Subject: Tracked carrier for rubble and stairs

Hello,

We equip industrial fire brigades. They need a four-flipper tracked chassis under radio control: a main track on each side and a swinging tracked arm at each corner. It carries tools into damaged buildings where we won't send people. We expect to sell 30 a year.

The tool weighs up to 50 kg and bolts to nine M8 threads on a 100 mm square grid on top. With it, the machine must climb 30 degree slopes and 250 mm steps, and drive at 0.8 m/s or more on the level. On its main tracks it has to clear stones 80 mm high. On its arms it must lift its belly at least 350 mm. Front and rear arms are set separately. If power fails it must hold its pose, also on a slope, and a crane must be able to lift it out.

Our trailer takes 1,500 mm of length, 1,450 mm of width and 1,100 mm of height, with the arms in any pose you like. Mass is to be 300 kg without the tool. The supply is 48 V, with 4.5 kW of drive motors in total, and one charge should last an hour of mixed work. A stop button on the machine, or loss of radio, must stop all motion (ISO 13850).

It works outdoors from -10 to +35 °C, in rain, mud and grit.

A small sheet-metal and machining shop will build it. Their lathe takes 750 mm between centres. We have 25,000 euros for moulds and dies in all, so nothing large can be tooled. The machine should cost no more than 35,000 euros to build.

Please send us a layout, and tell us plainly where it falls short.

Regards,
Head of equipment

---

**What stairs and rubble ask for**

I plan with 346 kg plus the 50 kg tool: 396 kg, or 3.88 kN.

- 30 degree slope: 3.88 x sin 30 = 1.94 kN of track pull, plus rolling drag.
- Rising on all four arms: each pair carries half the weight on a 590 mm lever, 1.94 x 0.59 = 1.14 kN m.
- Rubble: one arm may take a whole end, 1.94 kN at its tip.

**Decisions**

1. **Tracks and arms share their axes.** Separate arm pivots would need their own drives for the arm belts, and motors in the arms would take cables across moving joints. Instead, the main wheel and the arm's root wheel sit on one spool, on a hollow shaft, and the arm's own shaft runs through it. One motor then moves three belts, and no cable crosses a joint.

2. **920 mm between pivots, 590 mm arms.** With the arms 51 degrees down, the belly stands 415 mm up. Upright arms make the machine 1,252 mm long. Front and rear arms lie in the same planes and reach 683 mm each, so they can't both fold inward. The controller has to prevent that.

3. **One arm drive for each pair.** Four separate drives would level the hull sideways too. But any arm may carry an end alone, so each would need the full drive, about 35 kg without its shafts. Two more would add 70 kg and their price. Mass and cost both decide for pairs.

4. **The arm drive holds without power.** A 750 W servo with brake drives a 10:1 planetary stage, a 50:1 worm box and a 17 to 51 tooth gear pair: 1,500:1, or 12 degrees a second. It is rated at 1,400 N m and peaks at 2,100, against the 1,140 needed before the tips' drag on the floor. The last gear stage cuts the worm box's torque to a third. It also sets the box beside the cross shaft.

5. **A cross shaft in two halves.** In one piece it would be over 1.2 m long, too long for the lathe. Two splined 620 mm tubes meet in the gear, drawn together by an M12 tie rod. They are 42CrMo4, 39 mm outside and 22 mm inside at the thinnest. If one arm takes the whole peak, shear is 2,100,000 / 10,470 = 200 MPa, against about 375 at yield.

6. **Travel drives beside the axis.** The cross shaft blocks the wheel's axis, so a chain links each gearmotor to its rear corner. A 1.5 kW motor through 30:1 and 18 to 27 teeth gives 180 N m rated, 360 peak, at 67 rpm: 1.0 m/s. Two tracks pull 2 x 180 / 0.143 = 2.5 kN, against 1.94 kN plus drag. The chain sees 360 / 0.068 = 5.3 kN at peak; a 10B-1 breaks at 22 kN. The motor bracket has a long braced toe, so its four foot screws spread the chain's tilting moment over 348 mm of the 4 mm floor.

7. **Corner bearings.** Two 6013 bearings stand 103 mm apart in a turned housing. With 1.94 kN at the arm's plane and 3.5 kN of main belt pull, the outer one carries at most (1.94 x 282 + 3.5 x 129) / 103 = 9.7 kN, against a static rating of 25 kN. A thin 61824 on the spool carries the arm's inner plate, so both plates share side loads.

8. **A welded aluminium hull.** The hull with lid comes to about 53 kg in 5052. Steel half as thick would weigh some 78 kg. A casting this size is beyond the tooling money. Walls are 5 mm, the floor and ends one 4 mm folded sheet. Laser-cut 5 mm ribs slot into each other, so they locate themselves for welding. Those under the belly reach 8 mm below the screw heads there.

9. **Idlers and belt tension.** Each track has four road wheel pairs and two upper pairs, 150 mm in diameter, with their hubs held in two 5 mm plates. The upper hubs slide in upright forks, pushed by threaded rods. The road wheels' axles lie 155 mm below the pivots, which sets the belly 123 mm above the floor and the arms' roots 93. With the wheels 25 mm higher, the roots would hang at 68, and their running belts would have to climb an 80 mm stone. At this depth the main belt also closes at 2,800 mm, which is 140 whole teeth. Each arm's tip axle slides in slots, pushed by two M8 screws.

10. **Power and stop.** Two 25.6 V, 40 Ah packs in series stand on the lid, where they are quick to change. All drives at their rating draw about 110 A; the packs give 150. The stop button and the radio's switch lie in series with a safety relay. It drops the contactor, the drivers' torque and all four brakes by wire. Leads between deck and hull end in plugs under the payload hatch.

**Bought**

Belts, gearmotors, chains, sprockets, bearings, seals, packs, drivers and switchgear.

**Making, at 30 a year**

- Hull plates and ribs: laser-cut 5052, welded. One set-up then bores the pivots in line and faces the seats for housings and gear cases, as welding pulls them out of true.
- Arm plates, carrier plates and brackets: laser-cut 6061.
- Housings, spools, idler hubs and spacers: turned 6061.
- Shafts and gears: 42CrMo4, turned; shaft splines and teeth hobbed.
- Belt wheels: PA6, conditioned before cutting so that they keep their size in the damp; turned, with the main and root wheels' 45 grooves milled.
- Idler discs: A356 in a gravity die. At 24 a machine, 720 a year, this is the one casting worth a die.
- Console: printed in PA12, which needs no mould.

**Assembly**

1. Weld, bore and paint the hull.
2. Build the corner cartridges on the bench and push them out through the walls.
3. Bolt on the idler carriers; fit the travel drives and chains; lower in the gear cases.
4. Press the root bearings onto the spools with retaining compound, and build the arms' inner halves round them.
5. Slide on each main belt together with its two main wheels, fit the outer idler discs, then tension it.
6. Fit arm shafts, root wheels, arm belts and outer plates; draw up the tie rods.
7. Fit the electrics tray, lid, plugs, hatch and packs.

**Check against the brief**

One change due before release isn't in the model yet: it still has the full 46 kg of excess weight.

- Payload, 50 kg on nine M8: grid met; shocks while driving to be tested. The grid sits 150 mm to one side of the middle.
- 30 degree slope: to be tested. The rated pull of 2.5 kN leaves 0.58 kN for drag, and grip is open.
- 250 mm steps: to be tested. A tip lies on the step with its arm 8 degrees up. The hull's ribs stand up to 15 mm ahead of the tracks low down, so the arms must be laid on the step first.
- Speed: met, 1.0 m/s.
- Stones of 80 mm: met, 123 under the belly and 93 outboard of the tracks, under the arms' roots. The track's underside lies 155 + 75 + 29 = 259 mm below the pivots and the arm belt's 166, and 259 - 166 = 93. That leaves 13 to spare for squashed and worn cleats.
- Belly lift of 350 mm: to be tested. The arms reach 415 at 51 degrees, but their tips slide inward under load as the machine rises, and that drag comes on top of the 1,140 N m.
- Separate front and rear arms: met, except that only one pair at a time can fold inward.
- Holding without power: brakes and worm provide it; to be tested on the slope.
- Crane: four M12 lifting threads; pull to be tested. The brakes have no hand release, so a dead machine can only be lifted.
- Trailer: met, 1,252 long, 1,290 wide over the tie rods, 963 high with the tips fully out.
- 300 kg: **missed**, about 346 by estimate. The two arm drives with their shafts take 88. Before release, either 46 kg must come off or you must agree to 346.
- 48 V and 4.5 kW: met, 2 x 1.5 + 2 x 0.75.
- One hour: to be tested; with the packs' full 40 Ah it holds if the mean current stays under 40 A. They give less in the cold, so the limit at -10 °C still has to be worked out.
- ISO 13850: to be tested.
- Weather: to be tested. The root bearing's average press fit on its aluminium spool just lasts to -10 °C. The loosest lets go at about +4 °C, as its n6 seat grips by 23 µm and the cold takes about 42. Then only the clamped root wheel would hold the ring, so the ring is also bonded to the spool with retaining compound. The root wheel's screws need tightening again after running in, as nylon relaxes. The bearing's inner clearance still has to be worked out for the tightest fit.
- 35,000 euros: not costed. Paired arm drives, self-locating ribs and a single die serve it.
- 25,000 euros for moulds and dies: not costed. The idler disc's die needs a quote, and the belt maker must say whether the two belts need moulds of their own.
- Open: no slip clutch in the arm drives, so a fall onto an arm can load them beyond 2,100 N m. Before release, that shock must be worked out for the worm box, gears and shafts, or a clutch added.
- Open: a main belt change that takes off both arms on that side. Please tell us whether your crews can live with it.

design.py (build123d, millimetres) builds the pieces and their assembly, and ends with product, the parts list, where each made piece names the folder of its shop programs. Its other words: bodies: what moves as one, the first standing still; joins: how the copies of a body hold; joints: a tree, each at 0 in the pose drawn; couples: gears, screws, belts and cables; cables: drawn only; order: each copy with the way it comes from, and how far; show: about six seconds of the product at work; carries: the load of its use; yearly: how many are made in a year; spec: the ratings, loads, sizes and flows of such a product; drives: what moves each axis; tools: tool points with their payload; tolerances: datums, sizes and fits that matter, by piece. Part 1 of 4:

FILE: design.py
"""Four-flipper tracked chassis. X runs along the axles, the front is -Y; heights are taken from the pivot line."""
import math
from collections import defaultdict
from functools import cache

from build123d import *


# ---------------------------------------------------------------- skeleton
PIVOT_Y = 460
FLIPPER_LENGTH = 590
FLIPPER_DOWN = 51
TRACK_X = 420
FLIPPER_X = 573
EDGE_BREAK = 0.3  # on the cut edges of plates and ribs that a hand meets

# ---------------------------------------------------------------- hull, welded aluminium
TUB_X, TUB_Y, TUB_TOP, TUB_BOTTOM = 308, 592, 197, -118
WALL, PAN, PAN_BEND, PAN_CHAMFER = 5, 4, 6, 46
INSIDE_X, INSIDE_Y, FLOOR = TUB_X - WALL, TUB_Y - PAN, TUB_BOTTOM + PAN
RIB, RIB_SLOT, RIB_PLAY, RIB_CORNER = 5, 5.3, 0.2, 25
RIB_X, RIB_Y, RIB_BOTTOM, RIB_CHAMFER = 335, 622, -136, 56
FRAME_LEVELS, BAND_LEVEL, SILL_LEVEL = (132, 62), -8, -78
END_RIB_PITCH, SIDE_RIB_PITCH = 73, 86
END_RIBS = [k * END_RIB_PITCH for k in range(-4, 5)]
SIDE_RIBS = [(k + 0.5) * SIDE_RIB_PITCH for k in range(-7, 7)]
CROSS_RIBS = (-535, -387, -215, 0, 215, 387, 535)
BELLY_Y, BARREL_GAP = 540, 60
BAND_PLAY, BAND_GAP, BAND_RELIEF = 0.8, 1, 4  # room for the welded tub's error and its corner beads; the welds fill it
# After welding, one set-up bores both walls of a pivot in line, faces their bosses and the gear case's beds, and reams the beds' dowel holes
BOSS, BOSS_D, BED, BED_WIDE, BED_LAND, WELD_STOCK = 6, 180, 6, 30, 16, 2
LIFT_BLOCK, LIFT_Y, LIFT_THREAD = (30, 30, 36), 545, 22  # for four DIN 580 M12 eye bolts; plugged when not in use
RIM, GASKET, LID = 8, 2, 4
GASKET_FREE, LID_STOP_D = 3, 10  # the lid seats on steel washers and squeezes the foam by a third
RIM_TOP = TUB_TOP + RIM
DECK = RIM_TOP + GASKET + LID
LID_X, LID_Y, LID_CORNER = 327, 613, 18
LID_SCREWS = [(s * 317, k * 172) for s in (-1, 1) for k in range(-3, 4)] + [(k * 200, e * 603) for e in (-1, 1) for k in (-1, 0, 1)]
LID_RIBS, LID_RIB, LID_RIB_X = (-385, -208, 128, 330), (8, 26), 298
HATCH, HATCH_AT, HATCH_SIZE, HATCH_OPENING, HATCH_SCREW_EDGE, HATCH_STOP_D = 5, (92, -56), (416, 364), (364, 296), 14, 12
PAYLOAD_AT, PAYLOAD_GRID, PAYLOAD_HOLE = (150, -50), 100, 10.5  # nine blind M8 nuts in the hatch
BULKHEAD_Y, BULKHEAD_TOP, BULKHEAD_FLANGE, BULKHEAD_BEND = 200, 140, 32, 6
SERVO_NOTCH, CASE_NOTCH, CHAIN_NOTCH = (112, 108), (180, 34), (36, 160)
TRAY, TRAY_X, TRAY_Y, TRAY_TONGUE, TRAY_SCREW = 3, 240, 232, (120, 282), (220, 221)
TRAY_TOP = BULKHEAD_TOP + TRAY

# ---------------------------------------------------------------- endless moulded rubber tracks: cords, trapezoid teeth, and a guide lug on each tooth
BELT_PITCH, TOOTH_HIGH, CORD, BELT_BACK = 20, 5, 1.4, 7
TOOTH_ROOT, TOOTH_FLANK, TOOTH_CORNER, LUG_ROOT, LUG_TIP = 14.6, 25, 4.2, 16, 7
CLEAT_HIGH, CLEAT_TIP, CLEAT_FOOT, GUIDE_HIGH = 17, 5, 38, 14
MAIN_BELT, MAIN_GUIDE, MAIN_TEETH, MAIN_CLEATS = 120, 32, 140, 46
FLIPPER_BELT, FLIPPER_GUIDE, FLIPPER_TEETH, FLIPPER_CLEATS = 86, 16, 93, 31
WHEEL_TEETH, WHEEL_BACKLASH, WHEEL_TIP_R = 45, 0.6, 1.2  # the belt's teeth bear on the floors of the grooves
WHEEL_PITCH_R = WHEEL_TEETH * BELT_PITCH / math.tau
WHEEL_D = round(2 * (WHEEL_PITCH_R - CORD), 1)
TIP_D, IDLER_D = 128, 150
PIVOT_Z = FLIPPER_LENGTH * math.sin(math.radians(FLIPPER_DOWN)) + TIP_D / 2 + TOOTH_HIGH + BELT_BACK + CLEAT_HIGH

# ---------------------------------------------------------------- coaxial corner: stations from the middle plane
BIG_BEARING, PINION_BEARING, IDLER_BEARING = (65, 100, 18), (35, 80, 21), (20, 47, 14)  # 6013, 6307, 6204
ROOT_BEARING = (120, 150, 16)  # 61824, with C3 clearance for its tight inner ring
NEEDLE, BIG_SEAL, SMALL_SEAL = (45, 55, 20), (75, 100, 10), (45, 55, 7)
BIG_SEAT, PINION_BORE, NEEDLE_SEAT = BIG_BEARING[1] - 0.02, PINION_BEARING[1] - 0.02, NEEDLE[1] - 0.04  # M7, M7, P7
HOLLOW_SEAT = BIG_BEARING[0] + 0.012  # k6: the inner rings turn under the load, and are pressed on; with both rings tight the 6013 has C3 clearance
WHEEL_BORE = BIG_BEARING[0] + 0.08  # E8, on the same diameter as the bearings
BIG_SPACER_D, LOCKNUT_D, LOCKNUT_WIDE = 72, 85, 14  # KM13, M65 x 2
HOUSING_FLANGE, HOUSING_FLANGE_D, BARREL_D, HOUSING_WAIST = 15, 164, 112, 94
HOUSING_AT, HOUSING_END, OUTER_BEARING_AT = INSIDE_X - BOSS - HOUSING_FLANGE, 415, 385
WALL_BORE = BARREL_D + 0.05
HOUSING_SCREWS = [(u * 56, v * 44) for u in (-1, 1) for v in (-1, 1)]
HOLLOW_AT, HOLLOW_END, HOLLOW_BORE, HOLLOW_THREAD, HOLLOW_WAIST, HOLLOW_LAND = 200, 563, 50, 19, 59, 4
COLLAR_AT = OUTER_BEARING_AT + BIG_BEARING[2]
SPROCKET_AT, CHAIN_AT, SPOOL_AT, SPOOL_END = 216, 243, 430, 547
SPOOL_WAIST, SPOOL_SHOULDER, ROOT_SEAT = 80, 3, ROOT_BEARING[0] + 0.034  # n6: the inner ring turns under the flipper's load, and is pressed on
ROOT_PROUD, ROOT_BOSS_D = 0.3, 128  # the inner ring stands proud of its seat: the root wheel's boss clamps it first, then gives until it bears on the spool too
SPOOL_PILOT, SPOOL_D, SPOOL_FLANGE, SPOOL_BOLTS, SPOOL_CIRCLE = 88, 126, 18, 6, 104
ROOT_BOSS, ROOT_LIP, ROOT_LIP_D, RETAINER = 6, 4, 143, 3
KEY_WIDE, KEY_HIGH, KEY_SUNK = 18, 7, 4.8  # DIN 6885-3
SPROCKET_KEY, WHEEL_KEY = (251, 56), (485, 90)  # station, length
ROOT_FLANGE, ROOT_FLANGE_D, ROOT_SPIGOT_D, ROOT_BOLTS, ROOT_CIRCLE = 10, 190, 160, 6, 176
WEB, CUP_D, GROOVE_D, RING, RING_D = 14, 236, 252, 4, 130
MOUTH_D, MOUTH_STEP, WEB_HOLE_D, WEB_CIRCLE = 254, 9, 25, 184
MAIN_WHEEL, ROOT_WHEEL = 112, 80
MAIN_WHEEL_AT, ROOT_WHEEL_AT = TRACK_X - MAIN_WHEEL / 2, FLIPPER_X - ROOT_WHEEL / 2
SPLINE_MODULE, SPLINE_TEETH, SPLINE_ANGLE, SPLINE_D, SPLINE_BORE, SPLINE_PLAY = 1.25, 34, 25, 44.5, 40.5, 0.1  # involute, centred on its flanks
# 42CrMo4, bought quenched and tempered (yield 650 MPa or more). One flipper alone may take the drive's peak of 2100 N m: 200 MPa of shear
SHAFT_AT, SHAFT_END, SHAFT_BORE, SHAFT_D, JOURNAL_D, ENCODER_SEAT_D = 2, 622, 22, 39, 44.96, 44.9
SHAFT_NECK, NECK_FILLET, JOURNAL, SPLINE_CONE = 21, 3, 36, 2.5  # gear and hub seat on the necks' 45 degree flanks

# ---------------------------------------------------------------- flipper: u along it from the pivot, v across
PLATE, PLATE_GAP = 8, 88
INNER_PLATE_AT, OUTER_PLATE_AT = FLIPPER_X - PLATE_GAP / 2 - PLATE, FLIPPER_X + PLATE_GAP / 2
PLATE_ROOT_R, PLATE_TIP_R, PLATE_TIP_U = 120, 53, 582
FLIPPER_SPACERS = [(u, s * v) for u, v in ((166, 68), (286, 53), (380, 50), (468, 42)) for s in (1, -1)]
SPACER_D, SPACER_THREAD = 22, 22
CRESCENT_R, CRESCENT_CORNER, CRESCENT_APEX = 114, (92, 62), 181
SHIELD_BASE, SHIELD_WAIST, SHIELD_APEX = (226, 43), (280, 27), 323
AXLE_SLOT, LONG_SLOTS, LONG_SLOT = (512, 616), ((385, 462, 19), (520, 600, 25)), 6
BLOCK_U, BLOCK_LONG, BLOCK_WIDE, BLOCK_SCREW_V, PUSH_Z = 492, 16, 35, 10, 36
HUB_AT, HUB_D, HUB_BARREL_D, HUB_FLANGE, HUB_FLANGE_D, HUB_BOLTS, HUB_CIRCLE = 566, 62, 56, 10, 134, 8, 116
HUB_DOWEL, HUB_DOWELS, DOWEL_CIRCLE, DOWEL_SUNK, HUB_HOLE_D, HUB_HOLE_CIRCLE = (12, 16), 4, 108, 6.5, 25, 88  # ISO 2338, blind in the plate
HUB_END, CAP_D, CAP, CAP_SPIGOT = OUTER_PLATE_AT + PLATE, 56, 4, 9
TIP_WIDE, TIP_GROOVE_D, TIP_HOLE_D, TIP_CIRCLE, AXLE_SHOULDER_D, SEAT_WAIST = 56, 106, 20, 78, 25, 41
TIP_TIGHT = 0.18  # the outer rings turn with the nylon wheel, which must grip them when it is warm and damp too
SLEEVE_D, PUSH_LENGTH = 26, 120
GUIDE, GUIDE_FROM, GUIDE_TO, GUIDE_LAND = 15, 262, 490, 19

# ---------------------------------------------------------------- carrier and idlers
ROAD_WHEELS = [(y, -155) for y in (-261, -82, 82, 261)]  # they hold the flippers' roots 93 above the floor, clear of stones; as drawn, the middle two rest on a belt tooth
UPPER_WHEEL, TRUNNION = (226, 132), (92, 32)
CARRIER, CARRIER_GAP = 5, 26
TENSION_DOWN, FORK_TOP = 18, 172  # the upper hubs go 18 down and 28 up in upright forks: 9 of slack and 18 of take-up in the belt
CARRIER_OUTLINE = [(52, 18, 20), (78, 58, 22), (116, 58, 22), (134, 44, 20), (174, 44, 10), (174, FORK_TOP, 12), (279, FORK_TOP, 12), (279, 62, 20), (298, 44, 16), (303, -197, 40)]
CARRIER_POSTS = [(e * y, z) for e in (-1, 1) for y, z in ((266, 27), (272, -40))]
CARRIER_BOLTS = [(-48, -8), (48, -8), (0, -70)]
ROAD_BOLT_R, ROAD_BOLT_ANGLES = 56, ((205, 335), (65, 205))  # two bolts hold the plates on each middle and each end hub, inside the discs' hollow backs
CARRIER_HOLE, CARRIER_HOLE_D, CARRIER_EYE = (145, -28), 68, (24, -12, -44)
POST_D, POST_THREAD = 26, 28
BACKER, BACKER_SIZE, BACKER_AT = 8, (44, 140), (269, -8)  # inside the wall, from rib to rib
POST_LENGTH = TRACK_X - CARRIER_GAP / 2 - CARRIER - TUB_X
IDLER_HUB_D, IDLER_SPIGOT_D, IDLER_HUB = 64, 56, CARRIER_GAP + 2 * CARRIER
DISC_BOSS, DISC_BOSS_D, DISC_WIDE, DISC_SEAT, DISH_D, DISH_FLOOR_D, DISH_CORNER = 4, 27, 35, 15, 96, 78, 3
DISC_WALL, DISC_FLOOR, DISC_RIBS, DISC_RIB_CORNER, DISC_DRAFT = 3.5, 6, 6, 2, 1.5  # cored and ribbed from behind
AXLE_STUB, TRUNNION_D, TRUNNION_PIN_D, TRUNNION_PIN, TRUNNION_FLAT, ROD_LENGTH = 16, 28, 16, 3.5, 11, 160
ROD_SLEEVE_D, ROD_NUTS_AT, ROD_BORE = 18, 44, 12.5
EYE, EYE_D, EYE_TANG = 20, 92, (58, 26)

# ---------------------------------------------------------------- flipper gear case
GEAR_MODULE, GEAR_TEETH, PINION_TEETH, GEAR_BACKLASH = 4, 51, 17, 0.2
GEAR_CENTRES = GEAR_MODULE * (GEAR_TEETH + PINION_TEETH) / 2
GEAR_FACE, PINION_FACE, GEAR_HUB, GEAR_HOLES, GEAR_HOLE_D, GEAR_HOLE_R = 36, 40, 62, 6, 40, 62
GEAR_WEB, GEAR_RIM_D, GEAR_WEB_CORNER = 6, 172, 2
CHEEK, CHEEK_FROM, CHEEK_TO, CHEEK_TAIL, CHEEK_CORNER, CHEEK_SEAT, CHEEK_WAIST = 20, -78, 124, (-106, 84), 8, 16, 71
CHEEK_AT, CHEEK_HIGH, CHEEK_THREAD, NOSE_THREAD = PLATE_GAP / 2, -FLOOR - BED, 18, 25
CHEEK_SPACERS = [(u, s * v) for u, v in ((-92, 76), (112, 90)) for s in (-1, 1)]
CASE_SPACER_D, CASE_SPIGOT, CASE_THREAD = 24, (18, 8), 26  # the spigots line the cheeks up
CHEEK_FEET, CASE_DOWEL, ENCODER_SCREW_V, GUARD = (-55, 50), (8, 16), 63, 2  # ISO 2338, under the gear's axis
NOSE_SHIM, NOSE_HOLE = 2, 13  # a shim of 1 to 3, chosen to suit, and wide holes leave the case where its dowels put it
NOSE_U, NOSE_HALF, NOSE_SCREW_V = PIVOT_Y - BULKHEAD_Y - PAN - NOSE_SHIM, 68, (30, 54)
CHEEK_WINDOWS = [((208, 0), 40)] + [((u, s * v), d) for u, v, d in ((52, 58, 38), (-49, 59, 34), (-78, 23, 32), (146, 68, 32)) for s in (-1, 1)]
WORM_AT, WORM_WIDE, WORM_OFFSET, WORM_CIRCLE = CHEEK_AT + CHEEK, 130, 90, 130  # size 090 worm box
PINION_SHOULDER_D, PINION_END, PINION_KEY, PINION_KEY_AT = 44, 198, (125, 10, 8, 5), 130  # DIN 6885-1

# ---------------------------------------------------------------- travel drive
CHAIN_PITCH, CHAIN_LINKS, CHAIN_WIDE, ROLLER_D, BIG_TEETH, SMALL_TEETH = 15.875, 66, 9, 10.16, 27, 18  # 10B-1
TRAVEL_Y, TRAVEL_Z, BRACKET_AT, BRACKET = 118.5, -45, 192, 15
SHIM, SHIMS, SHIM_WIDE, CHAIN_TRAVEL = 1, 4, 24, 8  # the chain pulls the bracket against shims on the bulkhead; more of them take up its wear
BRACKET_WIDE = 2 * (BULKHEAD_Y - SHIMS * SHIM - TRAVEL_Y)
TOE, TOE_HIGH, TOE_LAND, BRACE_FROM, BRACE_TO, BRACE_WIDE = 305, 28, 15, 60, 200, 12  # a braced toe takes the chain's tilting moment to the floor at the front bulkhead
BRACKET_TOP, BRACKET_FEET, BRACKET_BACK, BACK_THREAD, WELD_RELIEF = 70, (TOE_LAND - TOE, -BRACE_TO, -58, 58), (-30, 35), 20, 6
REDUCER_PILOT, REDUCER_CIRCLE, OUTPUT_D, OUTPUT_KEY = 110, 130, 32, (56, 10)  # frame size 120, DIN 6885-1
SMALL_SPROCKET_AT, SMALL_HUB = 200, 58

# ---------------------------------------------------------------- deck and electrics
PACK, PACKS_X, PACK_Y, PACK_STUD = (190, 195, 175), (-185, 25), 265, (62, 152)
STRAP, STRAP_WIDE, STRAP_BEND, STRAP_FOOT, PACK_FRAME, PACK_FRAME_LAND = 2, 30, 4, 30, 4, (14, 32)
STRAP_SCREW, CLINCH_HOLE = 118, 8.7
PAD, PAD_FREE, PAD_LONG = 2, 3, 160
CONSOLE_AT, CONSOLE_WIDE, CONSOLE_WALL = (-225, 0), 130, 3
CONSOLE_PROFILE = [(-185, 0), (128, 0), (128, 102), (85, 128), (-185, 14)]
CONSOLE_NOTCH, CONSOLE_EAR, EAR_REACH, EARS_AT = -85, 4, 74, (-150, 116)
CONSOLE_SCREWS = [(s * EAR_REACH, y) for s in (-1, 1) for y in EARS_AT]
LAMP_AT, SOUNDER_AT, PANEL_HOLE = (-4, -60), (36, 36), 22.3  # on the console's slope; IEC 60947-5-1, D22
CONNECTOR, CONNECTOR_AT, CONNECTOR_DIP = (32, 120), (-123, -40, 330), 10
DISPLAY, DISPLAY_AT, DISPLAY_SCREW, DISPLAY_BOSS = (96, 52), (58, 54), 55, 8
BOARD, BOARD_AT, BOARD_HOLES, BOARD_LIFT = (80, 110), (-220, -10), [(s * 35, e * 50) for s in (-1, 1) for e in (-1, 1)], 10
BOARD_PLUGS = {"24 V": (30, 38), "stop": (30, 24), "relay": (30, 10), "bus": (30, -6), "receiver": (30, -24), "front angle": (-30, 34), "rear angle": (-30, 14),
               "display": (-30, -6), "inertial": (-30, -26), "lamp": (-30, -40), "sounder": (30, -39)}
GROMMET_AT, GROMMET_HOLE, STOP_AT, GLANDS, GLAND_D = (-210, 88), 40, (-200, -500), [(160, -470), (-52, -345)], 20
GROMMET_WAYS, GROMMET_CIRCLE = 6, 20
# Units that two screws hold: size, distance of each screw from the middle along the unit's y, thread, places (x, y, turn)
DECK_UNITS = {"Isolator": ((68, 68, 48), 44, 4, [(0, -450, 0)]), "Main fuse": ((44, 100, 42), 59, 4, [(-110, -310, 0)]),
              "Receiver": ((56, 84, 34), 50, 4, [(20, -300, 0)]), "Inertial sensor": ((36, 36, 14), 24, 3, [(-220, -105, 0)])}
TRAY_UNITS = {"Travel driver": ((100, 150, 34), 83, 4, [(-180, -95, 180), (180, -95, 0)]), "Flipper driver": ((100, 150, 34), 83, 4, [(-180, 95, 180), (180, 95, 0)]),
              "Contactor": ((56, 56, 46), 36, 4, [(44, -168, 0)]), "Fuse block": ((80, 120, 34), 68, 4, [(0, -40, 0)]), "Control fuse": ((20, 32, 18), 21, 4, [(-68, -172, 0)]),
              "Signal socket": ((30, 76, 18), 46, 4, [(10, 62, 90)]), "Stop relay": ((48, 90, 34), 53, 4, [(-85, 215, 0)]),
              "Converter": ((64, 90, 34), 53, 4, [(-10, 215, 0)]), "Brake chopper": ((70, 90, 34), 53, 4, [(75, 215, 0)])}
WALL_UNITS = {"Brake resistor": ((60, 235, 30), 125, 4, [(-60, -50, 90)])}  # at y and z inside each side wall, which is its heat sink
UNITS = {**DECK_UNITS, **TRAY_UNITS, **WALL_UNITS}

PITCH = {3: 0.5, 4: 0.7, 5: 0.8, 6: 1, 8: 1.25, 10: 1.5, 12: 1.75, 20: 1.5}
CORE = {3: 2.5, 4: 3.3, 5: 4.2, 6: 5, 8: 6.8, 10: 8.5, 12: 10.2}
CLEAR = {3: 3.4, 4: 4.5, 5: 5.5, 6: 6.6, 8: 9, 10: 11, 12: 13}
FLATS = {6: 10, 8: 13, 10: 16, 12: 18}
UP, DOWN = (Align.CENTER, Align.CENTER, Align.MIN), (Align.CENTER, Align.CENTER, Align.MAX)


# ================================================================ sketch helpers
def polar(r, degrees):
    return r * math.cos(math.radians(degrees)), r * math.sin(math.radians(degrees))


def circle_of(count, d, start=0):
    return [polar(d / 2, start + 360 * k / count) for k in range(count)]


def rounded(corners):
    """A polygon from (x, y) or (x, y, radius) corners."""
    with BuildSketch() as sketch:
        with BuildLine():
            Polyline(*[c[:2] for c in corners], close=True)
        make_face()
        for c in corners:
            if len(c) > 2:
                fillet(sketch.vertices().sort_by_distance((*c[:2], 0))[0], c[2])
    return sketch.sketch


def mirrored(half):
    """The corners of a whole outline from those of its right half."""
    return half + [(-c[0], *c[1:]) for c in reversed(half)]


def chamfered(steps):
    """A lathe contour: (diameter, z) or (diameter, z, chamfer), from one end face to the other."""
    points = []
    for k, (d, z, *c) in enumerate(steps):
        if not c:
            points.append((d, z))
            continue
        for other in (k - 1, k + 1):
            if 0 <= other < len(steps):
                run = math.hypot((steps[other][0] - d) / 2, steps[other][1] - z)
                points.append((d + (steps[other][0] - d) * abs(c[0]) / run, z + (steps[other][1] - z) * abs(c[0]) / run))
            else:
                points.append((d - 2 * c[0], z))  # on an end face; a bore's mouth has a negative chamfer
    return points


def half_section(outside, inside=None):
    """What is revolved about Z."""
    inside = chamfered(inside) if inside else [(0, outside[0][1]), (0, outside[-1][1])]
    with BuildSketch(Plane.XZ) as sketch:
        with BuildLine():
            Polyline(*[(d / 2, z) for d, z in chamfered(outside) + inside[::-1]], close=True)
        make_face()
    return sketch.sketch


def tube(outer, bore, length, edge=0.5):
    return [(outer, 0, edge), (outer, length, edge)], [(bore, 0, -edge), (bore, length, -edge)]


def waist(d, start, end):
    """A thinner stretch of a lathe contour, with 45 degree flanks from the (diameter, z) at each end."""
    return [start, (d, start[1] + (start[0] - d) / 2), (d, end[1] - (end[0] - d) / 2), end]


def tapped(d, depth):
    """A blind thread, with its core hole three pitches deeper, below each active location."""
    Cylinder(d / 2, depth, align=DOWN, mode=Mode.SUBTRACT)
    Cylinder(CORE[d] / 2, depth + 3 * PITCH[d], align=DOWN, mode=Mode.SUBTRACT)


def shifted(points, by):
    return [(x + by[0], y + by[1]) for x, y in points]


def holes(points, d):
    with Locations(*points):
        Circle(d / 2, mode=Mode.SUBTRACT)


def notches(points, width, height):
    with Locations(*points):
        Rectangle(width, height, mode=Mode.SUBTRACT)


def chain_of(runs):
    """A face from runs of two points (a line) or three (an arc, unless they lie in line)."""
    def straight(run):
        (a, b), (c, d), (e, f) = run[0], run[len(run) // 2], run[-1]
        return abs((c - a) * (f - b) - (d - b) * (e - a)) < 0.005 * math.dist(run[0], run[-1])
    return Face(Wire([Edge.make_line(run[0], run[-1]) if straight(run) else Edge.make_three_point_arc(*run) for run in runs]))


def involute(module, teeth, angle, backlash, shift, low, high):
    """Radius and half tooth angle at the foot, the middle and the top of an involute flank."""
    pitch_r, pressure = module * teeth / 2, math.radians(angle)
    thick = module * (math.pi / 2 + 2 * shift * math.tan(pressure)) - backlash
    roll = lambda a: math.tan(a) - a
    return [(r, math.degrees(thick / 2 / pitch_r + roll(pressure) - roll(math.acos(pitch_r * math.cos(pressure) / r)))) for r in (low, (2 * low + high) / 3, high)]


def toothed(module, teeth, tip_d, angle=20, backlash=0, shift=0):
    """The outline of a hobbed wheel, with a tooth on +X; the hob's nose of 0.2 modules rounds the roots."""
    pitch_r, pressure, nose, step = module * teeth / 2, math.radians(angle), 0.2 * module, 360 / teeth

    def root(share):
        slope = share * (math.pi / 2 - pressure)
        deep = (1.25 - shift) * module - nose * (1 - math.cos(slope))
        aside = math.pi * module / 4 + backlash / 2 - (1.25 * module - nose) * math.tan(pressure) - nose / math.cos(pressure) + nose * math.sin(slope)
        along = deep * math.tan(slope)
        return math.hypot(along, pitch_r - deep), step / 2 - math.degrees(math.atan2(along, pitch_r - deep) - (along - aside) / pitch_r)

    flank = involute(module, teeth, angle, backlash, shift, root(1)[0], tip_d / 2)
    side = [[root(0), root(0.55), flank[0]], flank] if teeth > 30 else [[root(0), root(0.45), root(0.8)], [root(0.8), flank[0]], flank]
    runs = []
    for k in range(teeth):
        rise = [[polar(r, k * step - a) for r, a in run] for run in side]
        fall = [[polar(r, k * step + a) for r, a in run[::-1]] for run in side[::-1]]
        runs += [*rise, [rise[-1][-1], polar(tip_d / 2, k * step), fall[0][0]], *fall, [fall[-1][-1], polar(root(0)[0], (k + 1) * step - root(0)[1])]]
    return chain_of(runs)


def belt_tooth(root):
    """Runs of (across, deep) round a belt tooth of that width at its root."""
    lean, corner = math.tan(math.radians(TOOTH_FLANK)), 90 - TOOTH_FLANK
    flat = root / 2 - TOOTH_HIGH * lean - TOOTH_CORNER * math.tan(math.radians(corner / 2))
    arc = shifted([polar(TOOTH_CORNER, 90 - corner * share) for share in (0, 0.5, 1)], (flat, TOOTH_HIGH - TOOTH_CORNER))
    half = [arc, [arc[-1], (root / 2, 0)]]
    return [[(-a, d) for a, d in run[::-1]] for run in half[::-1]] + [[(-flat, TOOTH_HIGH), arc[0]]] + half


def spline_bore():
    """Corners of the broached spline."""
    side = involute(SPLINE_MODULE, SPLINE_TEETH, SPLINE_ANGLE, -SPLINE_PLAY, 0, SPLINE_BORE / 2 + 0.1, SPLINE_D / 2 + 0.2)
    return [polar(r, 360 * k / SPLINE_TEETH + way * a) for k in range(SPLINE_TEETH) for way in (-1, 1) for r, a in side[::-way]]


class Loop:
    """The pitch line of a belt or chain round circles (x, y, r), anticlockwise, starting on the first circle at an angle."""

    def __init__(self, circles, start):
        normals = [math.atan2(b[1] - a[1], b[0] - a[0]) - math.acos((a[2] - b[2]) / math.dist(a[:2], b[:2])) for a, b in zip(circles, circles[1:] + circles[:1])]
        self.parts, begin = [], math.radians(start)
        for k, (x, y, r) in enumerate(circles + circles[:1]):
            end = normals[k] if k < len(circles) else math.radians(start)
            self.parts.append((r * (round(end - begin, 9) % round(math.tau, 9)), x, y, r, begin, True))
            if k < len(circles):
                after = circles[(k + 1) % len(circles)]
                self.parts.append((math.sqrt(math.dist((x, y), after[:2]) ** 2 - (r - after[2]) ** 2), x, y, r, end, False))
            begin = end
        self.length = sum(part[0] for part in self.parts)

    def at(self, s, out=0):
        s %= self.length
        for length, x, y, r, angle, curved in self.parts:
            if s <= length + 1e-6:
                angle, along = (angle + s / r, 0) if curved else (angle, s)
                return x + (r + out) * math.cos(angle) - along * math.sin(angle), y + (r + out) * math.sin(angle) + along * math.cos(angle)
            s -= length

    def outline(self, out):
        runs, s = [], 0
        for length, *_ in self.parts:
            runs += [[self.at(s + length * f, out) for f in (0, 0.5, 1)]] * (length > 1e-3)
            s += length
        return chain_of(runs)

    def repeated(self, count, first, runs):
        """A face whose edge repeats runs of (along, out) count times."""
        return chain_of([[self.at(first + k * self.length / count + s, out) for s, out in run] for k in range(count) for run in runs])

    def phase(self, count, centre):
        """The angle about a wheel's centre of the nearest of count even steps along the loop."""
        x, y = min((self.at(k * self.length / count) for k in range(count)), key=lambda p: (round(math.dist(p, centre), 3), abs(p[1] - centre[1])))
        return math.degrees(math.atan2(y - centre[1], x - centre[0]))


ON_TEETH = TOOTH_HIGH + CORD
MAIN_LOOP = Loop([(PIVOT_Y, 0, WHEEL_PITCH_R), (*UPPER_WHEEL, IDLER_D / 2 + ON_TEETH), (-UPPER_WHEEL[0], UPPER_WHEEL[1], IDLER_D / 2 + ON_TEETH), (-PIVOT_Y, 0, WHEEL_PITCH_R),
                  (*ROAD_WHEELS[0], IDLER_D / 2 + ON_TEETH), (*ROAD_WHEELS[-1], IDLER_D / 2 + ON_TEETH)], 0)
FLIPPER_LOOP = Loop([(0, 0, WHEEL_PITCH_R), (FLIPPER_LENGTH, 0, TIP_D / 2 + ON_TEETH)], 180)
MAIN_TOP = sum(part[0] for part in MAIN_LOOP.parts[:3]) + UPPER_WHEEL[0]  # a tooth and a cleat lie in the middle of the top run
GAP_ANGLE = math.degrees(MAIN_TOP % (MAIN_LOOP.length / MAIN_TEETH) / WHEEL_PITCH_R)  # where a belt tooth sits on the rear wheel
BIG_R, SMALL_R = (CHAIN_PITCH / 2 / math.sin(math.pi / teeth) for teeth in (BIG_TEETH, SMALL_TEETH))
CHAIN_LOOP = Loop([(PIVOT_Y, 0, BIG_R), (TRAVEL_Y, TRAVEL_Z, SMALL_R)], GAP_ANGLE)


# ================================================================ hull
def tub_corners(inset=0):
    """Half of the tub's side view, from the floor up to the rim."""
    slant, bend = inset * math.tan(math.radians(22.5)), PAN_BEND + PAN - inset
    return [(TUB_Y - PAN_CHAMFER - slant, TUB_BOTTOM + inset, bend), (TUB_Y - inset, TUB_BOTTOM + PAN_CHAMFER + slant, bend), (TUB_Y - inset, TUB_TOP)]


def unit_screws(units):
    """Thread and place of each screw that holds a unit."""
    return [(d, at) for _, reach, d, places in units.values() for x, y, turn in places for at in shifted(circle_of(2, 2 * reach, 90 + turn), (x, y))]


WALL_SCREWS = [(e * PIVOT_Y + u, v) for e in (-1, 1) for u, v in HOUSING_SCREWS]
RESISTOR_SCREWS = [at for _, at in unit_screws(WALL_UNITS)]
CASE_FEET = [(e * (PIVOT_Y - u), s * (CHEEK_AT + CHEEK / 2)) for e in (-1, 1) for s in (-1, 1) for u in CHEEK_FEET]
NOSE_SCREWS = [(s * (CHEEK_AT + CHEEK / 2), v) for s in (-1, 1) for v in NOSE_SCREW_V]
TRAVEL_FEET = [(TRAVEL_Y + y, s * (BRACKET_AT + BRACKET / 2)) for s in (-1, 1) for y in BRACKET_FEET]
TRAVEL_SLOTS = [(y - CHAIN_TRAVEL / 2, x) for y, x in TRAVEL_FEET]
BACK_SCREWS = [(s * (BRACKET_AT + BRACKET / 2), TRAVEL_Z + z) for s in (-1, 1) for z in BRACKET_BACK]


def make_pan():
    with BuildPart() as pan:
        with BuildSketch(Plane.XZ):
            with Locations((0, -TUB_BOTTOM)):
                add(rounded(mirrored(tub_corners())))
                add(rounded(mirrored(tub_corners(PAN))), mode=Mode.SUBTRACT)
        extrude(amount=INSIDE_X, both=True)
        with BuildSketch():
            with Locations(*CASE_FEET):
                Circle(CLEAR[8] / 2)
            with Locations(*TRAVEL_SLOTS):
                SlotCenterToCenter(CHAIN_TRAVEL, CLEAR[8])
        extrude(amount=PAN, mode=Mode.SUBTRACT)
    return pan.part


def make_side_wall():
    with BuildPart() as wall:
        with BuildSketch():
            add(rounded(mirrored(tub_corners())))
            holes([(-PIVOT_Y, 0), (PIVOT_Y, 0)], WALL_BORE)
            holes(WALL_SCREWS + CARRIER_POSTS, CLEAR[10])
            holes(RESISTOR_SCREWS, 4)
        extrude(amount=WALL)
    return wall.part


def make_wall_boss():
    with BuildPart() as boss:
        with BuildSketch():
            Circle(BOSS_D / 2)
            holes([(0, 0)], WALL_BORE)
            holes(HOUSING_SCREWS, CLEAR[10])
        extrude(amount=BOSS)
    return boss.part


BED_ENDS, BED_HOLES, BED_DOWEL_HOLE = (CHEEK_FEET[0] - BED_LAND, CHEEK_FEET[1] + BED_LAND), [(u, 0) for u in CHEEK_FEET], CASE_DOWEL[0] - 0.02


def make_case_bed():
    with BuildPart() as bed:
        with BuildSketch():
            with Locations((sum(BED_ENDS) / 2, 0)):
                RectangleRounded(BED_ENDS[1] - BED_ENDS[0], BED_WIDE, 4)
            holes(BED_HOLES, CLEAR[8])
            holes([(0, 0)], BED_DOWEL_HOLE)
        extrude(amount=BED)
    return bed.part


def make_lifting_block():
    with BuildPart() as block:
        Box(*LIFT_BLOCK, align=DOWN)
        tapped(12, LIFT_THREAD)
    return block.part


def make_bulkhead():
    high = BULKHEAD_TOP - FLOOR
    with BuildPart() as bulkhead:
        extrude(Plane.YZ * rounded([(0, 0), (high, 0, BULKHEAD_BEND + PAN), (high, BULKHEAD_FLANGE), (high - PAN, BULKHEAD_FLANGE), (high - PAN, PAN, BULKHEAD_BEND), (0, PAN)]), INSIDE_X, both=True)
        extrude(bulkhead_openings(), BULKHEAD_FLANGE, mode=Mode.SUBTRACT)
        with Locations(Plane.XZ.offset(-high)):
            with Locations(*[(s * TRAY_SCREW[0], TRAY_SCREW[1] - BULKHEAD_Y) for s in (-1, 1)]):
                Hole(4 / 2, PAN)
    return bulkhead.part


def bulkhead_openings():
    with BuildSketch() as openings:
        with Locations((WORM_AT + WORM_WIDE / 2, BULKHEAD_TOP - FLOOR)):
            RectangleRounded(SERVO_NOTCH[0], 2 * SERVO_NOTCH[1], 10)
        with Locations((0, BULKHEAD_TOP - FLOOR)):
            RectangleRounded(CASE_NOTCH[0], 2 * CASE_NOTCH[1], 10)
        with Locations(*[(s * (CHAIN_AT + CHAIN_WIDE / 2), 0) for s in (-1, 1)]):
            RectangleRounded(CHAIN_NOTCH[0], 2 * CHAIN_NOTCH[1], 10)
        with Locations(*[(x, z - FLOOR) for x, z in NOSE_SCREWS]):
            Circle(NOSE_HOLE / 2)
        with Locations(*[(x, z - FLOOR) for x, z in BACK_SCREWS]):
            Circle(CLEAR[8] / 2)
    return openings.sketch


def make_rim():
    with BuildPart() as rim:
        with BuildSketch():
            RectangleRounded(2 * RIB_X, 2 * RIB_Y, RIB_CORNER)
            RectangleRounded(2 * INSIDE_X, 2 * INSIDE_Y, 4, mode=Mode.SUBTRACT)
            holes(LID_SCREWS, 5)
        extrude(amount=RIM)
    return rim.part


def slotted_frame():
    """A level rib all round the tub, slotted from outside to half its depth."""
    with BuildSketch() as frame:
        RectangleRounded(2 * RIB_X, 2 * RIB_Y, RIB_CORNER)
        Rectangle(2 * TUB_X, 2 * TUB_Y, mode=Mode.SUBTRACT)
        notches([(x, e * RIB_Y) for x in END_RIBS for e in (-1, 1)], RIB_SLOT, RIB_Y - TUB_Y + RIB_PLAY)
        notches([(s * RIB_X, y) for y in SIDE_RIBS for s in (-1, 1)], RIB_X - TUB_X + RIB_PLAY, RIB_SLOT)
    return frame.sketch


def side_strip(half_length):
    with BuildPart() as strip:
        with BuildSketch():
            add(slotted_frame())
            with Locations((RIB_X, 0)):
                Rectangle(RIB_X, 2 * half_length, mode=Mode.INTERSECT)
        extrude(amount=RIB)
    return strip.part


def make_rib_frame():
    """One long side of an upper frame; it is butt-welded to an end band at each end."""
    return side_strip(PIVOT_Y + BARREL_GAP - BAND_GAP)


def make_side_band():
    return side_strip(PIVOT_Y - BARREL_GAP)


def make_end_band():
    with BuildPart() as band:
        with BuildSketch():
            add(slotted_frame())
            notches([(0, 0)], 2 * (TUB_X + BAND_PLAY), 2 * TUB_Y)
            holes(mirrored([(TUB_X, TUB_Y)]), 2 * BAND_RELIEF)
            split(bisect_by=Plane.XZ.offset(-PIVOT_Y - BARREL_GAP), keep=Keep.BOTTOM)
        extrude(amount=RIB)
    return band.part


def make_sill():
    with BuildPart() as sill:
        with BuildSketch():
            add(slotted_frame())
            split(bisect_by=Plane.YZ.offset(END_RIBS[-1] + RIB_SLOT / 2))
        extrude(amount=RIB)
    return sill.part


def upright_rib(low, high):
    """A rib on the side wall, slotted from the wall to half its depth."""
    deep = RIB_X - TUB_X
    foot = [(deep / 3, low), (deep, low + TUB_BOTTOM - RIB_BOTTOM)] if low == RIB_BOTTOM else [(deep, low)]
    with BuildPart() as rib:
        with BuildSketch():
            add(rounded([(0, low), *foot, (deep, high), (0, high)]))
            notches([(0, z) for z in (*FRAME_LEVELS, BAND_LEVEL, SILL_LEVEL)], deep + RIB_PLAY, RIB_SLOT)
        extrude(amount=RIB)
    return rib.part


def make_side_rib():
    return upright_rib(RIB_BOTTOM, TUB_TOP)


def make_upper_rib():
    return upright_rib(BARREL_GAP, TUB_TOP)


def make_lower_rib():
    return upright_rib(RIB_BOTTOM, -BARREL_GAP)


def make_end_rib():
    with BuildPart() as rib:
        with BuildSketch():
            add(rounded([(BELLY_Y, RIB_BOTTOM), (RIB_Y - RIB_CHAMFER, RIB_BOTTOM, 20), (RIB_Y, RIB_BOTTOM + RIB_CHAMFER, 20), (RIB_Y, TUB_TOP), *tub_corners()[::-1], (BELLY_Y, TUB_BOTTOM)]))
            notches([(TUB_Y, z) for z in (*FRAME_LEVELS, BAND_LEVEL)], RIB_Y - TUB_Y + RIB_PLAY, RIB_SLOT)
        extrude(amount=RIB)
    return rib.part


def belly_strip(half_length, slots, slotted_edge):
    deep = TUB_BOTTOM - RIB_BOTTOM
    with BuildPart() as rib:
        with BuildSketch():
            Rectangle(2 * half_length, deep)
            notches([(at, slotted_edge * deep / 2) for at in slots], RIB_SLOT, deep + RIB_PLAY)
        extrude(amount=RIB)
    return rib.part


def make_belly_rib():
    return belly_strip(BELLY_Y, CROSS_RIBS, 1)


def make_cross_rib():
    return belly_strip(TUB_X, END_RIBS, -1)


def make_gasket():
    """Closed-cell foam, at its free thickness."""
    with BuildPart() as gasket:
        with BuildSketch():
            RectangleRounded(2 * LID_X, 2 * LID_Y, LID_CORNER)
            RectangleRounded(2 * INSIDE_X, 2 * INSIDE_Y, 4, mode=Mode.SUBTRACT)
            holes(LID_SCREWS, LID_STOP_D + 0.5)
        extrude(amount=GASKET_FREE)
    return gasket.part


STRAP_SCREWS = [(x, PACK_Y + e * STRAP_SCREW) for x in PACKS_X for e in (-1, 1)]
LID_THREADS = unit_screws(DECK_UNITS) + [(3, at) for at in shifted(BOARD_HOLES, BOARD_AT)] + [(4, at) for at in shifted(CONSOLE_SCREWS, CONSOLE_AT)]
LIFT_POINTS = [(s * (INSIDE_X - LIFT_BLOCK[0] / 2), e * LIFT_Y) for s in (-1, 1) for e in (-1, 1)]
HATCH_HOLES = [(s * (HATCH_SIZE[0] / 2 - HATCH_SCREW_EDGE), e * (HATCH_SIZE[1] / 2 - HATCH_SCREW_EDGE)) for s in (-1, 0, 1) for e in (-1, 0, 1) if s or e]
HATCH_SCREWS = shifted(HATCH_HOLES, HATCH_AT)
PAYLOAD_NUTS = shifted([(s * PAYLOAD_GRID, e * PAYLOAD_GRID) for s in (-1, 0, 1) for e in (-1, 0, 1)], PAYLOAD_AT)
PAYLOAD_HOLES = shifted(PAYLOAD_NUTS, (-HATCH_AT[0], -HATCH_AT[1]))
TRAY_SCREWS = [(s * TRAY_SCREW[0], e * TRAY_SCREW[1]) for s in (-1, 1) for e in (-1, 1)]


def make_lid():
    with BuildPart() as lid:
        with BuildSketch():
            RectangleRounded(2 * LID_X, 2 * LID_Y, LID_CORNER)
            holes(LID_SCREWS, CLEAR[5])
            holes(LIFT_POINTS, CLEAR[12])
            holes(STRAP_SCREWS + HATCH_SCREWS, CLINCH_HOLE)
            with Locations(HATCH_AT):
                RectangleRounded(*HATCH_OPENING, 12, mode=Mode.SUBTRACT)
            holes(GLANDS, GLAND_D + 0.3)  # EN 62444, M20
            holes([GROMMET_AT], GROMMET_HOLE)
            holes([STOP_AT], PANEL_HOLE)
            for d, at in LID_THREADS:
                holes([at], d)
        extrude(amount=LID)
    return lid.part


def make_lid_rib():
    """It stands on edge under the lid, from side to side."""
    thick, deep = LID_RIB
    with BuildPart() as rib:
        with BuildSketch():
            add(rounded(mirrored([(LID_RIB_X, 0), (LID_RIB_X, -deep / 2), (LID_RIB_X - deep, -deep)])))
        extrude(amount=thick)
    return rib.part


def make_hatch():
    """It carries the payload, and covers the fuses and the plugs that part the deck from the hull."""
    with BuildPart() as hatch:
        with BuildSketch():
            RectangleRounded(*HATCH_SIZE, HATCH_SCREW_EDGE)
            holes(HATCH_HOLES, CLEAR[6])
            holes(PAYLOAD_HOLES, PAYLOAD_HOLE)
        extrude(amount=HATCH)
    return hatch.part


def make_hatch_gasket():
    with BuildPart() as gasket:
        with BuildSketch():
            RectangleRounded(*HATCH_SIZE, HATCH_SCREW_EDGE)
            RectangleRounded(*HATCH_OPENING, 12, mode=Mode.SUBTRACT)
            holes(HATCH_HOLES, HATCH_STOP_D + 0.5)
        extrude(amount=GASKET_FREE)
    return gasket.part


def make_tray():
    with BuildPart() as tray:
        with BuildSketch():
            add(rounded(mirrored([(TRAY_X, -TRAY_Y, 10), (TRAY_X, TRAY_Y, 10), (TRAY_TONGUE[0], TRAY_Y, 10), (*TRAY_TONGUE, 10)])))
            holes(TRAY_SCREWS, CLEAR[4])
            for d, at in unit_screws(TRAY_UNITS):
                holes([at], d)
        extrude(amount=TRAY)
    return tray.part


# ================================================================ coaxial corner
HOUSING_LENGTH, HOLLOW_LENGTH, SPOOL_LENGTH = HOUSING_END - HOUSING_AT, HOLLOW_END - HOLLOW_AT, SPOOL_END - SPOOL_AT
HOUSING = ([(HOUSING_FLANGE_D, 0, 1), (HOUSING_FLANGE_D, HOUSING_FLANGE, 1), (BARREL_D, HOUSING_FLANGE), (BARREL_D, HOUSING_LENGTH, 1)],
           [(BIG_SEAT, 0, -1), (BIG_SEAT, BIG_BEARING[2]), (HOUSING_WAIST, BIG_BEARING[2]), (HOUSING_WAIST, OUTER_BEARING_AT - HOUSING_AT),
            (BIG_SEAT, OUTER_BEARING_AT - HOUSING_AT), (BIG_SEAT, HOUSING_LENGTH, -1)])
OUTER_SEAT = NEEDLE[2] + SMALL_SEAL[2]
HOLLOW_RELIEF = waist(HOLLOW_WAIST, (HOLLOW_SEAT, HOUSING_AT + BIG_BEARING[2] + HOLLOW_LAND - HOLLOW_AT), (HOLLOW_SEAT, OUTER_BEARING_AT - HOLLOW_LAND - HOLLOW_AT))
HOLLOW_LEAD = [(BIG_BEARING[0], HOUSING_AT - HOLLOW_LAND - HOLLOW_AT), (HOLLOW_SEAT, HOUSING_AT - HOLLOW_AT)]

HOLLOW_SHAFT = ([(BIG_BEARING[0], 0, 1.5), *HOLLOW_LEAD, *HOLLOW_RELIEF, (HOLLOW_SEAT, COLLAR_AT - HOLLOW_AT), (BIG_SEAL[0], COLLAR_AT - HOLLOW_AT, 1), (BIG_SEAL[0], SPOOL_AT - HOLLOW_AT, 1),
                 (BIG_BEARING[0], SPOOL_AT - HOLLOW_AT), (BIG_BEARING[0], HOLLOW_LENGTH, 1.5)],
                [(NEEDLE_SEAT, 0, -0.5), (NEEDLE_SEAT, NEEDLE[2]), (HOLLOW_BORE, NEEDLE[2]), (HOLLOW_BORE, HOLLOW_LENGTH - OUTER_SEAT), (NEEDLE_SEAT, HOLLOW_LENGTH - OUTER_SEAT), (NEEDLE_SEAT, HOLLOW_LENGTH, -0.5)])
BEARING_SPACER = tube(BIG_SPACER_D, BIG_BEARING[0] + 0.4, OUTER_BEARING_AT - HOUSING_AT - BIG_BEARING[2])
FRONT_SPACER = tube(BIG_SPACER_D, BIG_BEARING[0] + 0.4, HOUSING_AT - SPROCKET_AT)
ROOT_FACE = SPOOL_LENGTH - WEB - ROOT_BOSS - ROOT_PROUD
ROOT_SEAT_AT, ROOT_LENGTH = ROOT_FACE + ROOT_PROUD - ROOT_BEARING[2], ROOT_BEARING[2] + ROOT_LIP
SPOOL = ([(SPOOL_PILOT, 0, 1), (SPOOL_PILOT, WEB), (SPOOL_D, WEB, 1), (SPOOL_D, WEB + SPOOL_FLANGE), (SPOOL_WAIST, WEB + SPOOL_FLANGE), (SPOOL_WAIST, ROOT_SEAT_AT - SPOOL_SHOULDER),
          (SPOOL_D, ROOT_SEAT_AT - SPOOL_SHOULDER), (SPOOL_D, ROOT_SEAT_AT), (ROOT_SEAT, ROOT_SEAT_AT), (ROOT_SEAT, ROOT_FACE, 1), (SPOOL_PILOT, ROOT_FACE), (SPOOL_PILOT, SPOOL_LENGTH, 1.5)],
         [(WHEEL_BORE, 0, -1), (WHEEL_BORE, SPOOL_LENGTH, -1)])
SPOOL_HOLES, ROOT_HOLES = circle_of(SPOOL_BOLTS, SPOOL_CIRCLE), circle_of(ROOT_BOLTS, ROOT_CIRCLE, 30)
ROOT_BORE = ROOT_BEARING[1] + 0.02  # H7: the outer ring stands still under the load; it slides in, and lies between the lip and the retainer
ROOT_HOUSING = ([(ROOT_FLANGE_D, 0, 1), (ROOT_FLANGE_D, ROOT_FLANGE, 0.5), (ROOT_SPIGOT_D, ROOT_FLANGE), (ROOT_SPIGOT_D, ROOT_LENGTH, 1)],
                [(ROOT_BORE, 0, -0.5), (ROOT_BORE, ROOT_BEARING[2]), (ROOT_LIP_D, ROOT_BEARING[2]), (ROOT_LIP_D, ROOT_LENGTH, -0.5)])
KEYWAY_TO = BIG_BEARING[0] / 2 - KEY_SUNK + KEY_HIGH + 0.3


def wheel_rim(wide, land):
    return [(WHEEL_D, 0), (WHEEL_D, land), (GROOVE_D, land), (GROOVE_D, wide - land), (WHEEL_D, wide - land), (WHEEL_D, wide)]


MAIN_LAND, ROOT_LAND = (MAIN_WHEEL - MAIN_GUIDE - 4) / 2, (ROOT_WHEEL - FLIPPER_GUIDE - 4) / 2
MAIN_WEB_AT, WHEEL_PILOT, WEB_HOLES = SPOOL_AT - MAIN_WHEEL_AT, SPOOL_PILOT + 0.1, circle_of(2 * SPOOL_BOLTS, WEB_CIRCLE, 15)
MAIN_BLANK = (wheel_rim(MAIN_WHEEL, MAIN_LAND),
              [(MOUTH_D, 0, -2), (MOUTH_D, MAIN_LAND - MOUTH_STEP), (CUP_D, MAIN_LAND), (CUP_D, MAIN_WEB_AT), (WHEEL_PILOT, MAIN_WEB_AT, 1), (WHEEL_PILOT, MAIN_WEB_AT + WEB, 1),
               (CUP_D, MAIN_WEB_AT + WEB), (MOUTH_D, MAIN_WEB_AT + WEB + MOUTH_STEP), (MOUTH_D, MAIN_WHEEL, -2)])
ROOT_BLANK = ([(ROOT_BOSS_D, -ROOT_BOSS, 0.5), (ROOT_BOSS_D, 0)] + wheel_rim(ROOT_WHEEL, ROOT_LAND), [(WHEEL_PILOT, -ROOT_BOSS, -1), (WHEEL_PILOT, WEB, 1), (CUP_D, WEB), (CUP_D, ROOT_WHEEL, -2)])
SHAFT_LENGTH, INNER_JOURNAL, ENCODER_SEAT_END = SHAFT_END - SHAFT_AT, HOLLOW_AT - 8 - SHAFT_AT, WORM_AT + JOURNAL - SHAFT_AT
INNER_SHOULDER = GEAR_HUB - SHAFT_AT - (SPLINE_BORE / 2 + SPLINE_CONE - ENCODER_SEAT_D / 2)
OUTER_SHOULDER = HUB_AT - SHAFT_AT + (SPLINE_BORE / 2 + SPLINE_CONE - JOURNAL_D / 2)
SHAFT_WAISTS = [waist(SHAFT_D, (SPLINE_D, INNER_SHOULDER - SHAFT_NECK), (ENCODER_SEAT_D, INNER_SHOULDER)), waist(SHAFT_D, (ENCODER_SEAT_D, ENCODER_SEAT_END), (JOURNAL_D, INNER_JOURNAL)),
                waist(SHAFT_D, (JOURNAL_D, INNER_JOURNAL + JOURNAL), (JOURNAL_D, OUTER_SHOULDER - JOURNAL)), waist(SHAFT_D, (JOURNAL_D, OUTER_SHOULDER), (SPLINE_D, OUTER_SHOULDER + SHAFT_NECK))]
FLIPPER_SHAFT = ([(SPLINE_D, 0, 1), *[corner for stretch in SHAFT_WAISTS for corner in stretch], (SPLINE_D, SHAFT_LENGTH, 1)], [(SHAFT_BORE, 0, -1), (SHAFT_BORE, SHAFT_LENGTH, -1)])
SPLINES = ((0, SHAFT_WAISTS[0][1][1] + 0.5), (SHAFT_WAISTS[-1][2][1] - 0.5, SHAFT_LENGTH))


def turned(shape):
    with BuildPart() as piece:
        revolve(half_section(*shape), Axis.Z)
    return piece.part


def rounds(shaft, d):
    return [edge for edge in shaft.edges().filter_by(GeomType.CIRCLE) if math.isclose(edge.radius, d / 2)]


def make_corner_housing():
    with BuildPart() as housing:
        revolve(half_section(*HOUSING), Axis.Z)
        with Locations(*HOUSING_SCREWS):
            Hole(10 / 2, HOUSING_FLANGE)
    return housing.part


def key_seats(stations, length, wide, floor):
    """Closed keyways on the +X side of a shaft."""
    with BuildSketch(Plane.YZ.offset(floor)) as seats:
        with Locations(*[(0, z) for z in stations]):
            SlotOverall(length, wide, rotation=90)
    return seats.sketch


def make_hollow_shaft():
    with BuildPart() as shaft:
        revolve(half_section(*HOLLOW_SHAFT), Axis.Z)
        fillet(rounds(shaft, HOLLOW_WAIST), NECK_FILLET)
        for at, length in (SPROCKET_KEY, WHEEL_KEY):
            extrude(key_seats([at - HOLLOW_AT], length, KEY_WIDE, BIG_BEARING[0] / 2 - KEY_SUNK), KEY_HIGH, mode=Mode.SUBTRACT)
    return shaft.part


def make_bearing_spacer():
    return turned(BEARING_SPACER)


def make_front_spacer():
    return turned(FRONT_SPACER)


def make_spool():
    with BuildPart() as spool:
        revolve(half_section(*SPOOL), Axis.Z)
        with Locations(*SPOOL_HOLES):
            Hole(8 / 2)
        Box(KEYWAY_TO, KEY_WIDE + 0.04, SPOOL_LENGTH, align=(Align.MIN, Align.CENTER, Align.MIN), mode=Mode.SUBTRACT)
    return spool.part


def make_root_housing():
    with BuildPart() as housing:
        revolve(half_section(*ROOT_HOUSING), Axis.Z)
        with Locations(*ROOT_HOLES):
            Hole(CLEAR[6] / 2)
    return housing.part


def make_root_retainer():
    with BuildPart() as retainer:
        with BuildSketch():
            Circle(ROOT_FLANGE_D / 2)
            holes([(0, 0)], ROOT_LIP_D)
            holes(ROOT_HOLES, CLEAR[6])
        extrude(amount=RETAINER)
    return retainer.part


@cache
def wheel_outline():
    """A groove for each belt tooth, as deep as the tooth; a land lies on +X."""
    runs = [[(WHEEL_D / 2 - deep, across) for across, deep in run] for run in belt_tooth(TOOTH_ROOT + WHEEL_BACKLASH)]
    with BuildSketch() as outline:
        Circle(WHEEL_D / 2)
        with PolarLocations(0, WHEEL_TEETH, start_angle=180 / WHEEL_TEETH):
            add(chain_of(runs[::-1] + [[runs[0][0], (WHEEL_D / 2 + TOOTH_HIGH, 0), runs[-1][-1]]]), mode=Mode.SUBTRACT)
        fillet([v for v in outline.vertices() if math.hypot(v.X, v.Y) > WHEEL_D / 2 - 0.01 and abs(v.Y) > 0.01], WHEEL_TIP_R)
    return outline.sketch


def track_wheel(blank, wide):
    """Cast nylon, conditioned to the air's moisture before it is cut."""
    with BuildPart() as wheel:
        revolve(half_section([(d + 2 * (d == WHEEL_D), *rest) for d, *rest in blank[0]], blank[1]), Axis.Z)
        extrude(wheel_outline(), 2 * wide, both=True, mode=Mode.INTERSECT)
        with Locations(*SPOOL_HOLES):
            Hole(CLEAR[8] / 2)
        with Locations(*WEB_HOLES):
            Hole(WEB_HOLE_D / 2)
    return wheel.part


def make_main_wheel():
    return track_wheel(MAIN_BLANK, MAIN_WHEEL)


def make_root_wheel():
    return track_wheel(ROOT_BLANK, ROOT_WHEEL)


def make_clamp_ring():
    with BuildPart() as ring:
        with BuildSketch():
            Circle(RING_D / 2)
            holes([(0, 0)], SPOOL_PILOT - 1)
            holes(SPOOL_HOLES, CLEAR[8])
        extrude(amount=RING)
    return ring.part


def make_flipper_shaft():
    with BuildPart() as shaft:
        revolve(half_section(*FLIPPER_SHAFT), Axis.Z)
        fillet(rounds(shaft, SHAFT_D), NECK_FILLET)
        for start, end in SPLINES:
            with BuildSketch(Plane.XY.offset(start)):
                Circle(SPLINE_D)
                add(toothed(SPLINE_MODULE, SPLINE_TEETH, SPLINE_D + 0.4, SPLINE_ANGLE, SPLINE_PLAY), mode=Mode.SUBTRACT)
            extrude(amount=end - start, mode=Mode.SUBTRACT)
    return shaft.part


# ================================================================ flipper
HUB_LENGTH, HUB_HOLES = HUB_END - HUB_AT, circle_of(HUB_BOLTS, HUB_CIRCLE, 22.5)
DOWEL_HOLES, HUB_WINDOWS, DOWEL_TIGHT, DOWEL_SNUG = circle_of(HUB_DOWELS, DOWEL_CIRCLE), circle_of(HUB_DOWELS, HUB_HOLE_CIRCLE, 45), HUB_DOWEL[0] - 0.02, HUB_DOWEL[0] + 0.02
FLIPPER_HUB = ([(HUB_BARREL_D, 0, 1), (HUB_BARREL_D, HUB_LENGTH - PLATE - HUB_FLANGE), (HUB_FLANGE_D, HUB_LENGTH - PLATE - HUB_FLANGE, 1), (HUB_FLANGE_D, HUB_LENGTH - PLATE, 1), (HUB_D, HUB_LENGTH - PLATE), (HUB_D, HUB_LENGTH, 1)],
               [(SPLINE_BORE, 0, -SPLINE_CONE), (SPLINE_BORE, HUB_LENGTH, -1)])
END_CAP = ([(SHAFT_BORE - 0.4, 0, 1), (SHAFT_BORE - 0.4, CAP_SPIGOT), (CAP_D, CAP_SPIGOT), (CAP_D, CAP_SPIGOT + CAP, 1)], [(CLEAR[12], 0), (CLEAR[12], CAP_SPIGOT + CAP)])
FLIPPER_SPACER = ([(SPACER_D, 0, 0.5), (SPACER_D, PLATE_GAP, 0.5)],)
TIP_RIM, TIP_HOLES = (TIP_WIDE - FLIPPER_GUIDE - 4) / 2, circle_of(6, TIP_CIRCLE)


def two_seats(length, tight):
    """A bore with a 6204 seat at each end."""
    d, wide = IDLER_BEARING[1] - tight, IDLER_BEARING[2]
    return [(d, 0, -0.5), (d, wide), (SEAT_WAIST, wide), (SEAT_WAIST, length - wide), (d, length - wide), (d, length, -0.5)]


TIP_WHEEL = ([(TIP_D, 0, 2), (TIP_D, TIP_RIM), (TIP_GROOVE_D, TIP_RIM), (TIP_GROOVE_D, TIP_WIDE - TIP_RIM), (TIP_D, TIP_WIDE - TIP_RIM), (TIP_D, TIP_WIDE, 2)], two_seats(TIP_WIDE, TIP_TIGHT))
TIP_SHOULDER = (PLATE_GAP - TIP_WIDE) / 2 + IDLER_BEARING[2]
TIP_AXLE = ([(IDLER_BEARING[0], 0, 0.5), (IDLER_BEARING[0], TIP_SHOULDER), (AXLE_SHOULDER_D, TIP_SHOULDER), (AXLE_SHOULDER_D, PLATE_GAP - TIP_SHOULDER),
             (IDLER_BEARING[0], PLATE_GAP - TIP_SHOULDER), (IDLER_BEARING[0], PLATE_GAP, 0.5)],)
AXLE_SLEEVE = tube(SLEEVE_D, IDLER_BEARING[0] + 0.1, (PLATE_GAP - TIP_WIDE) / 2 - 0.1, 0.3)
AXLE_THREAD, BLOCK_THREAD = 18, 15
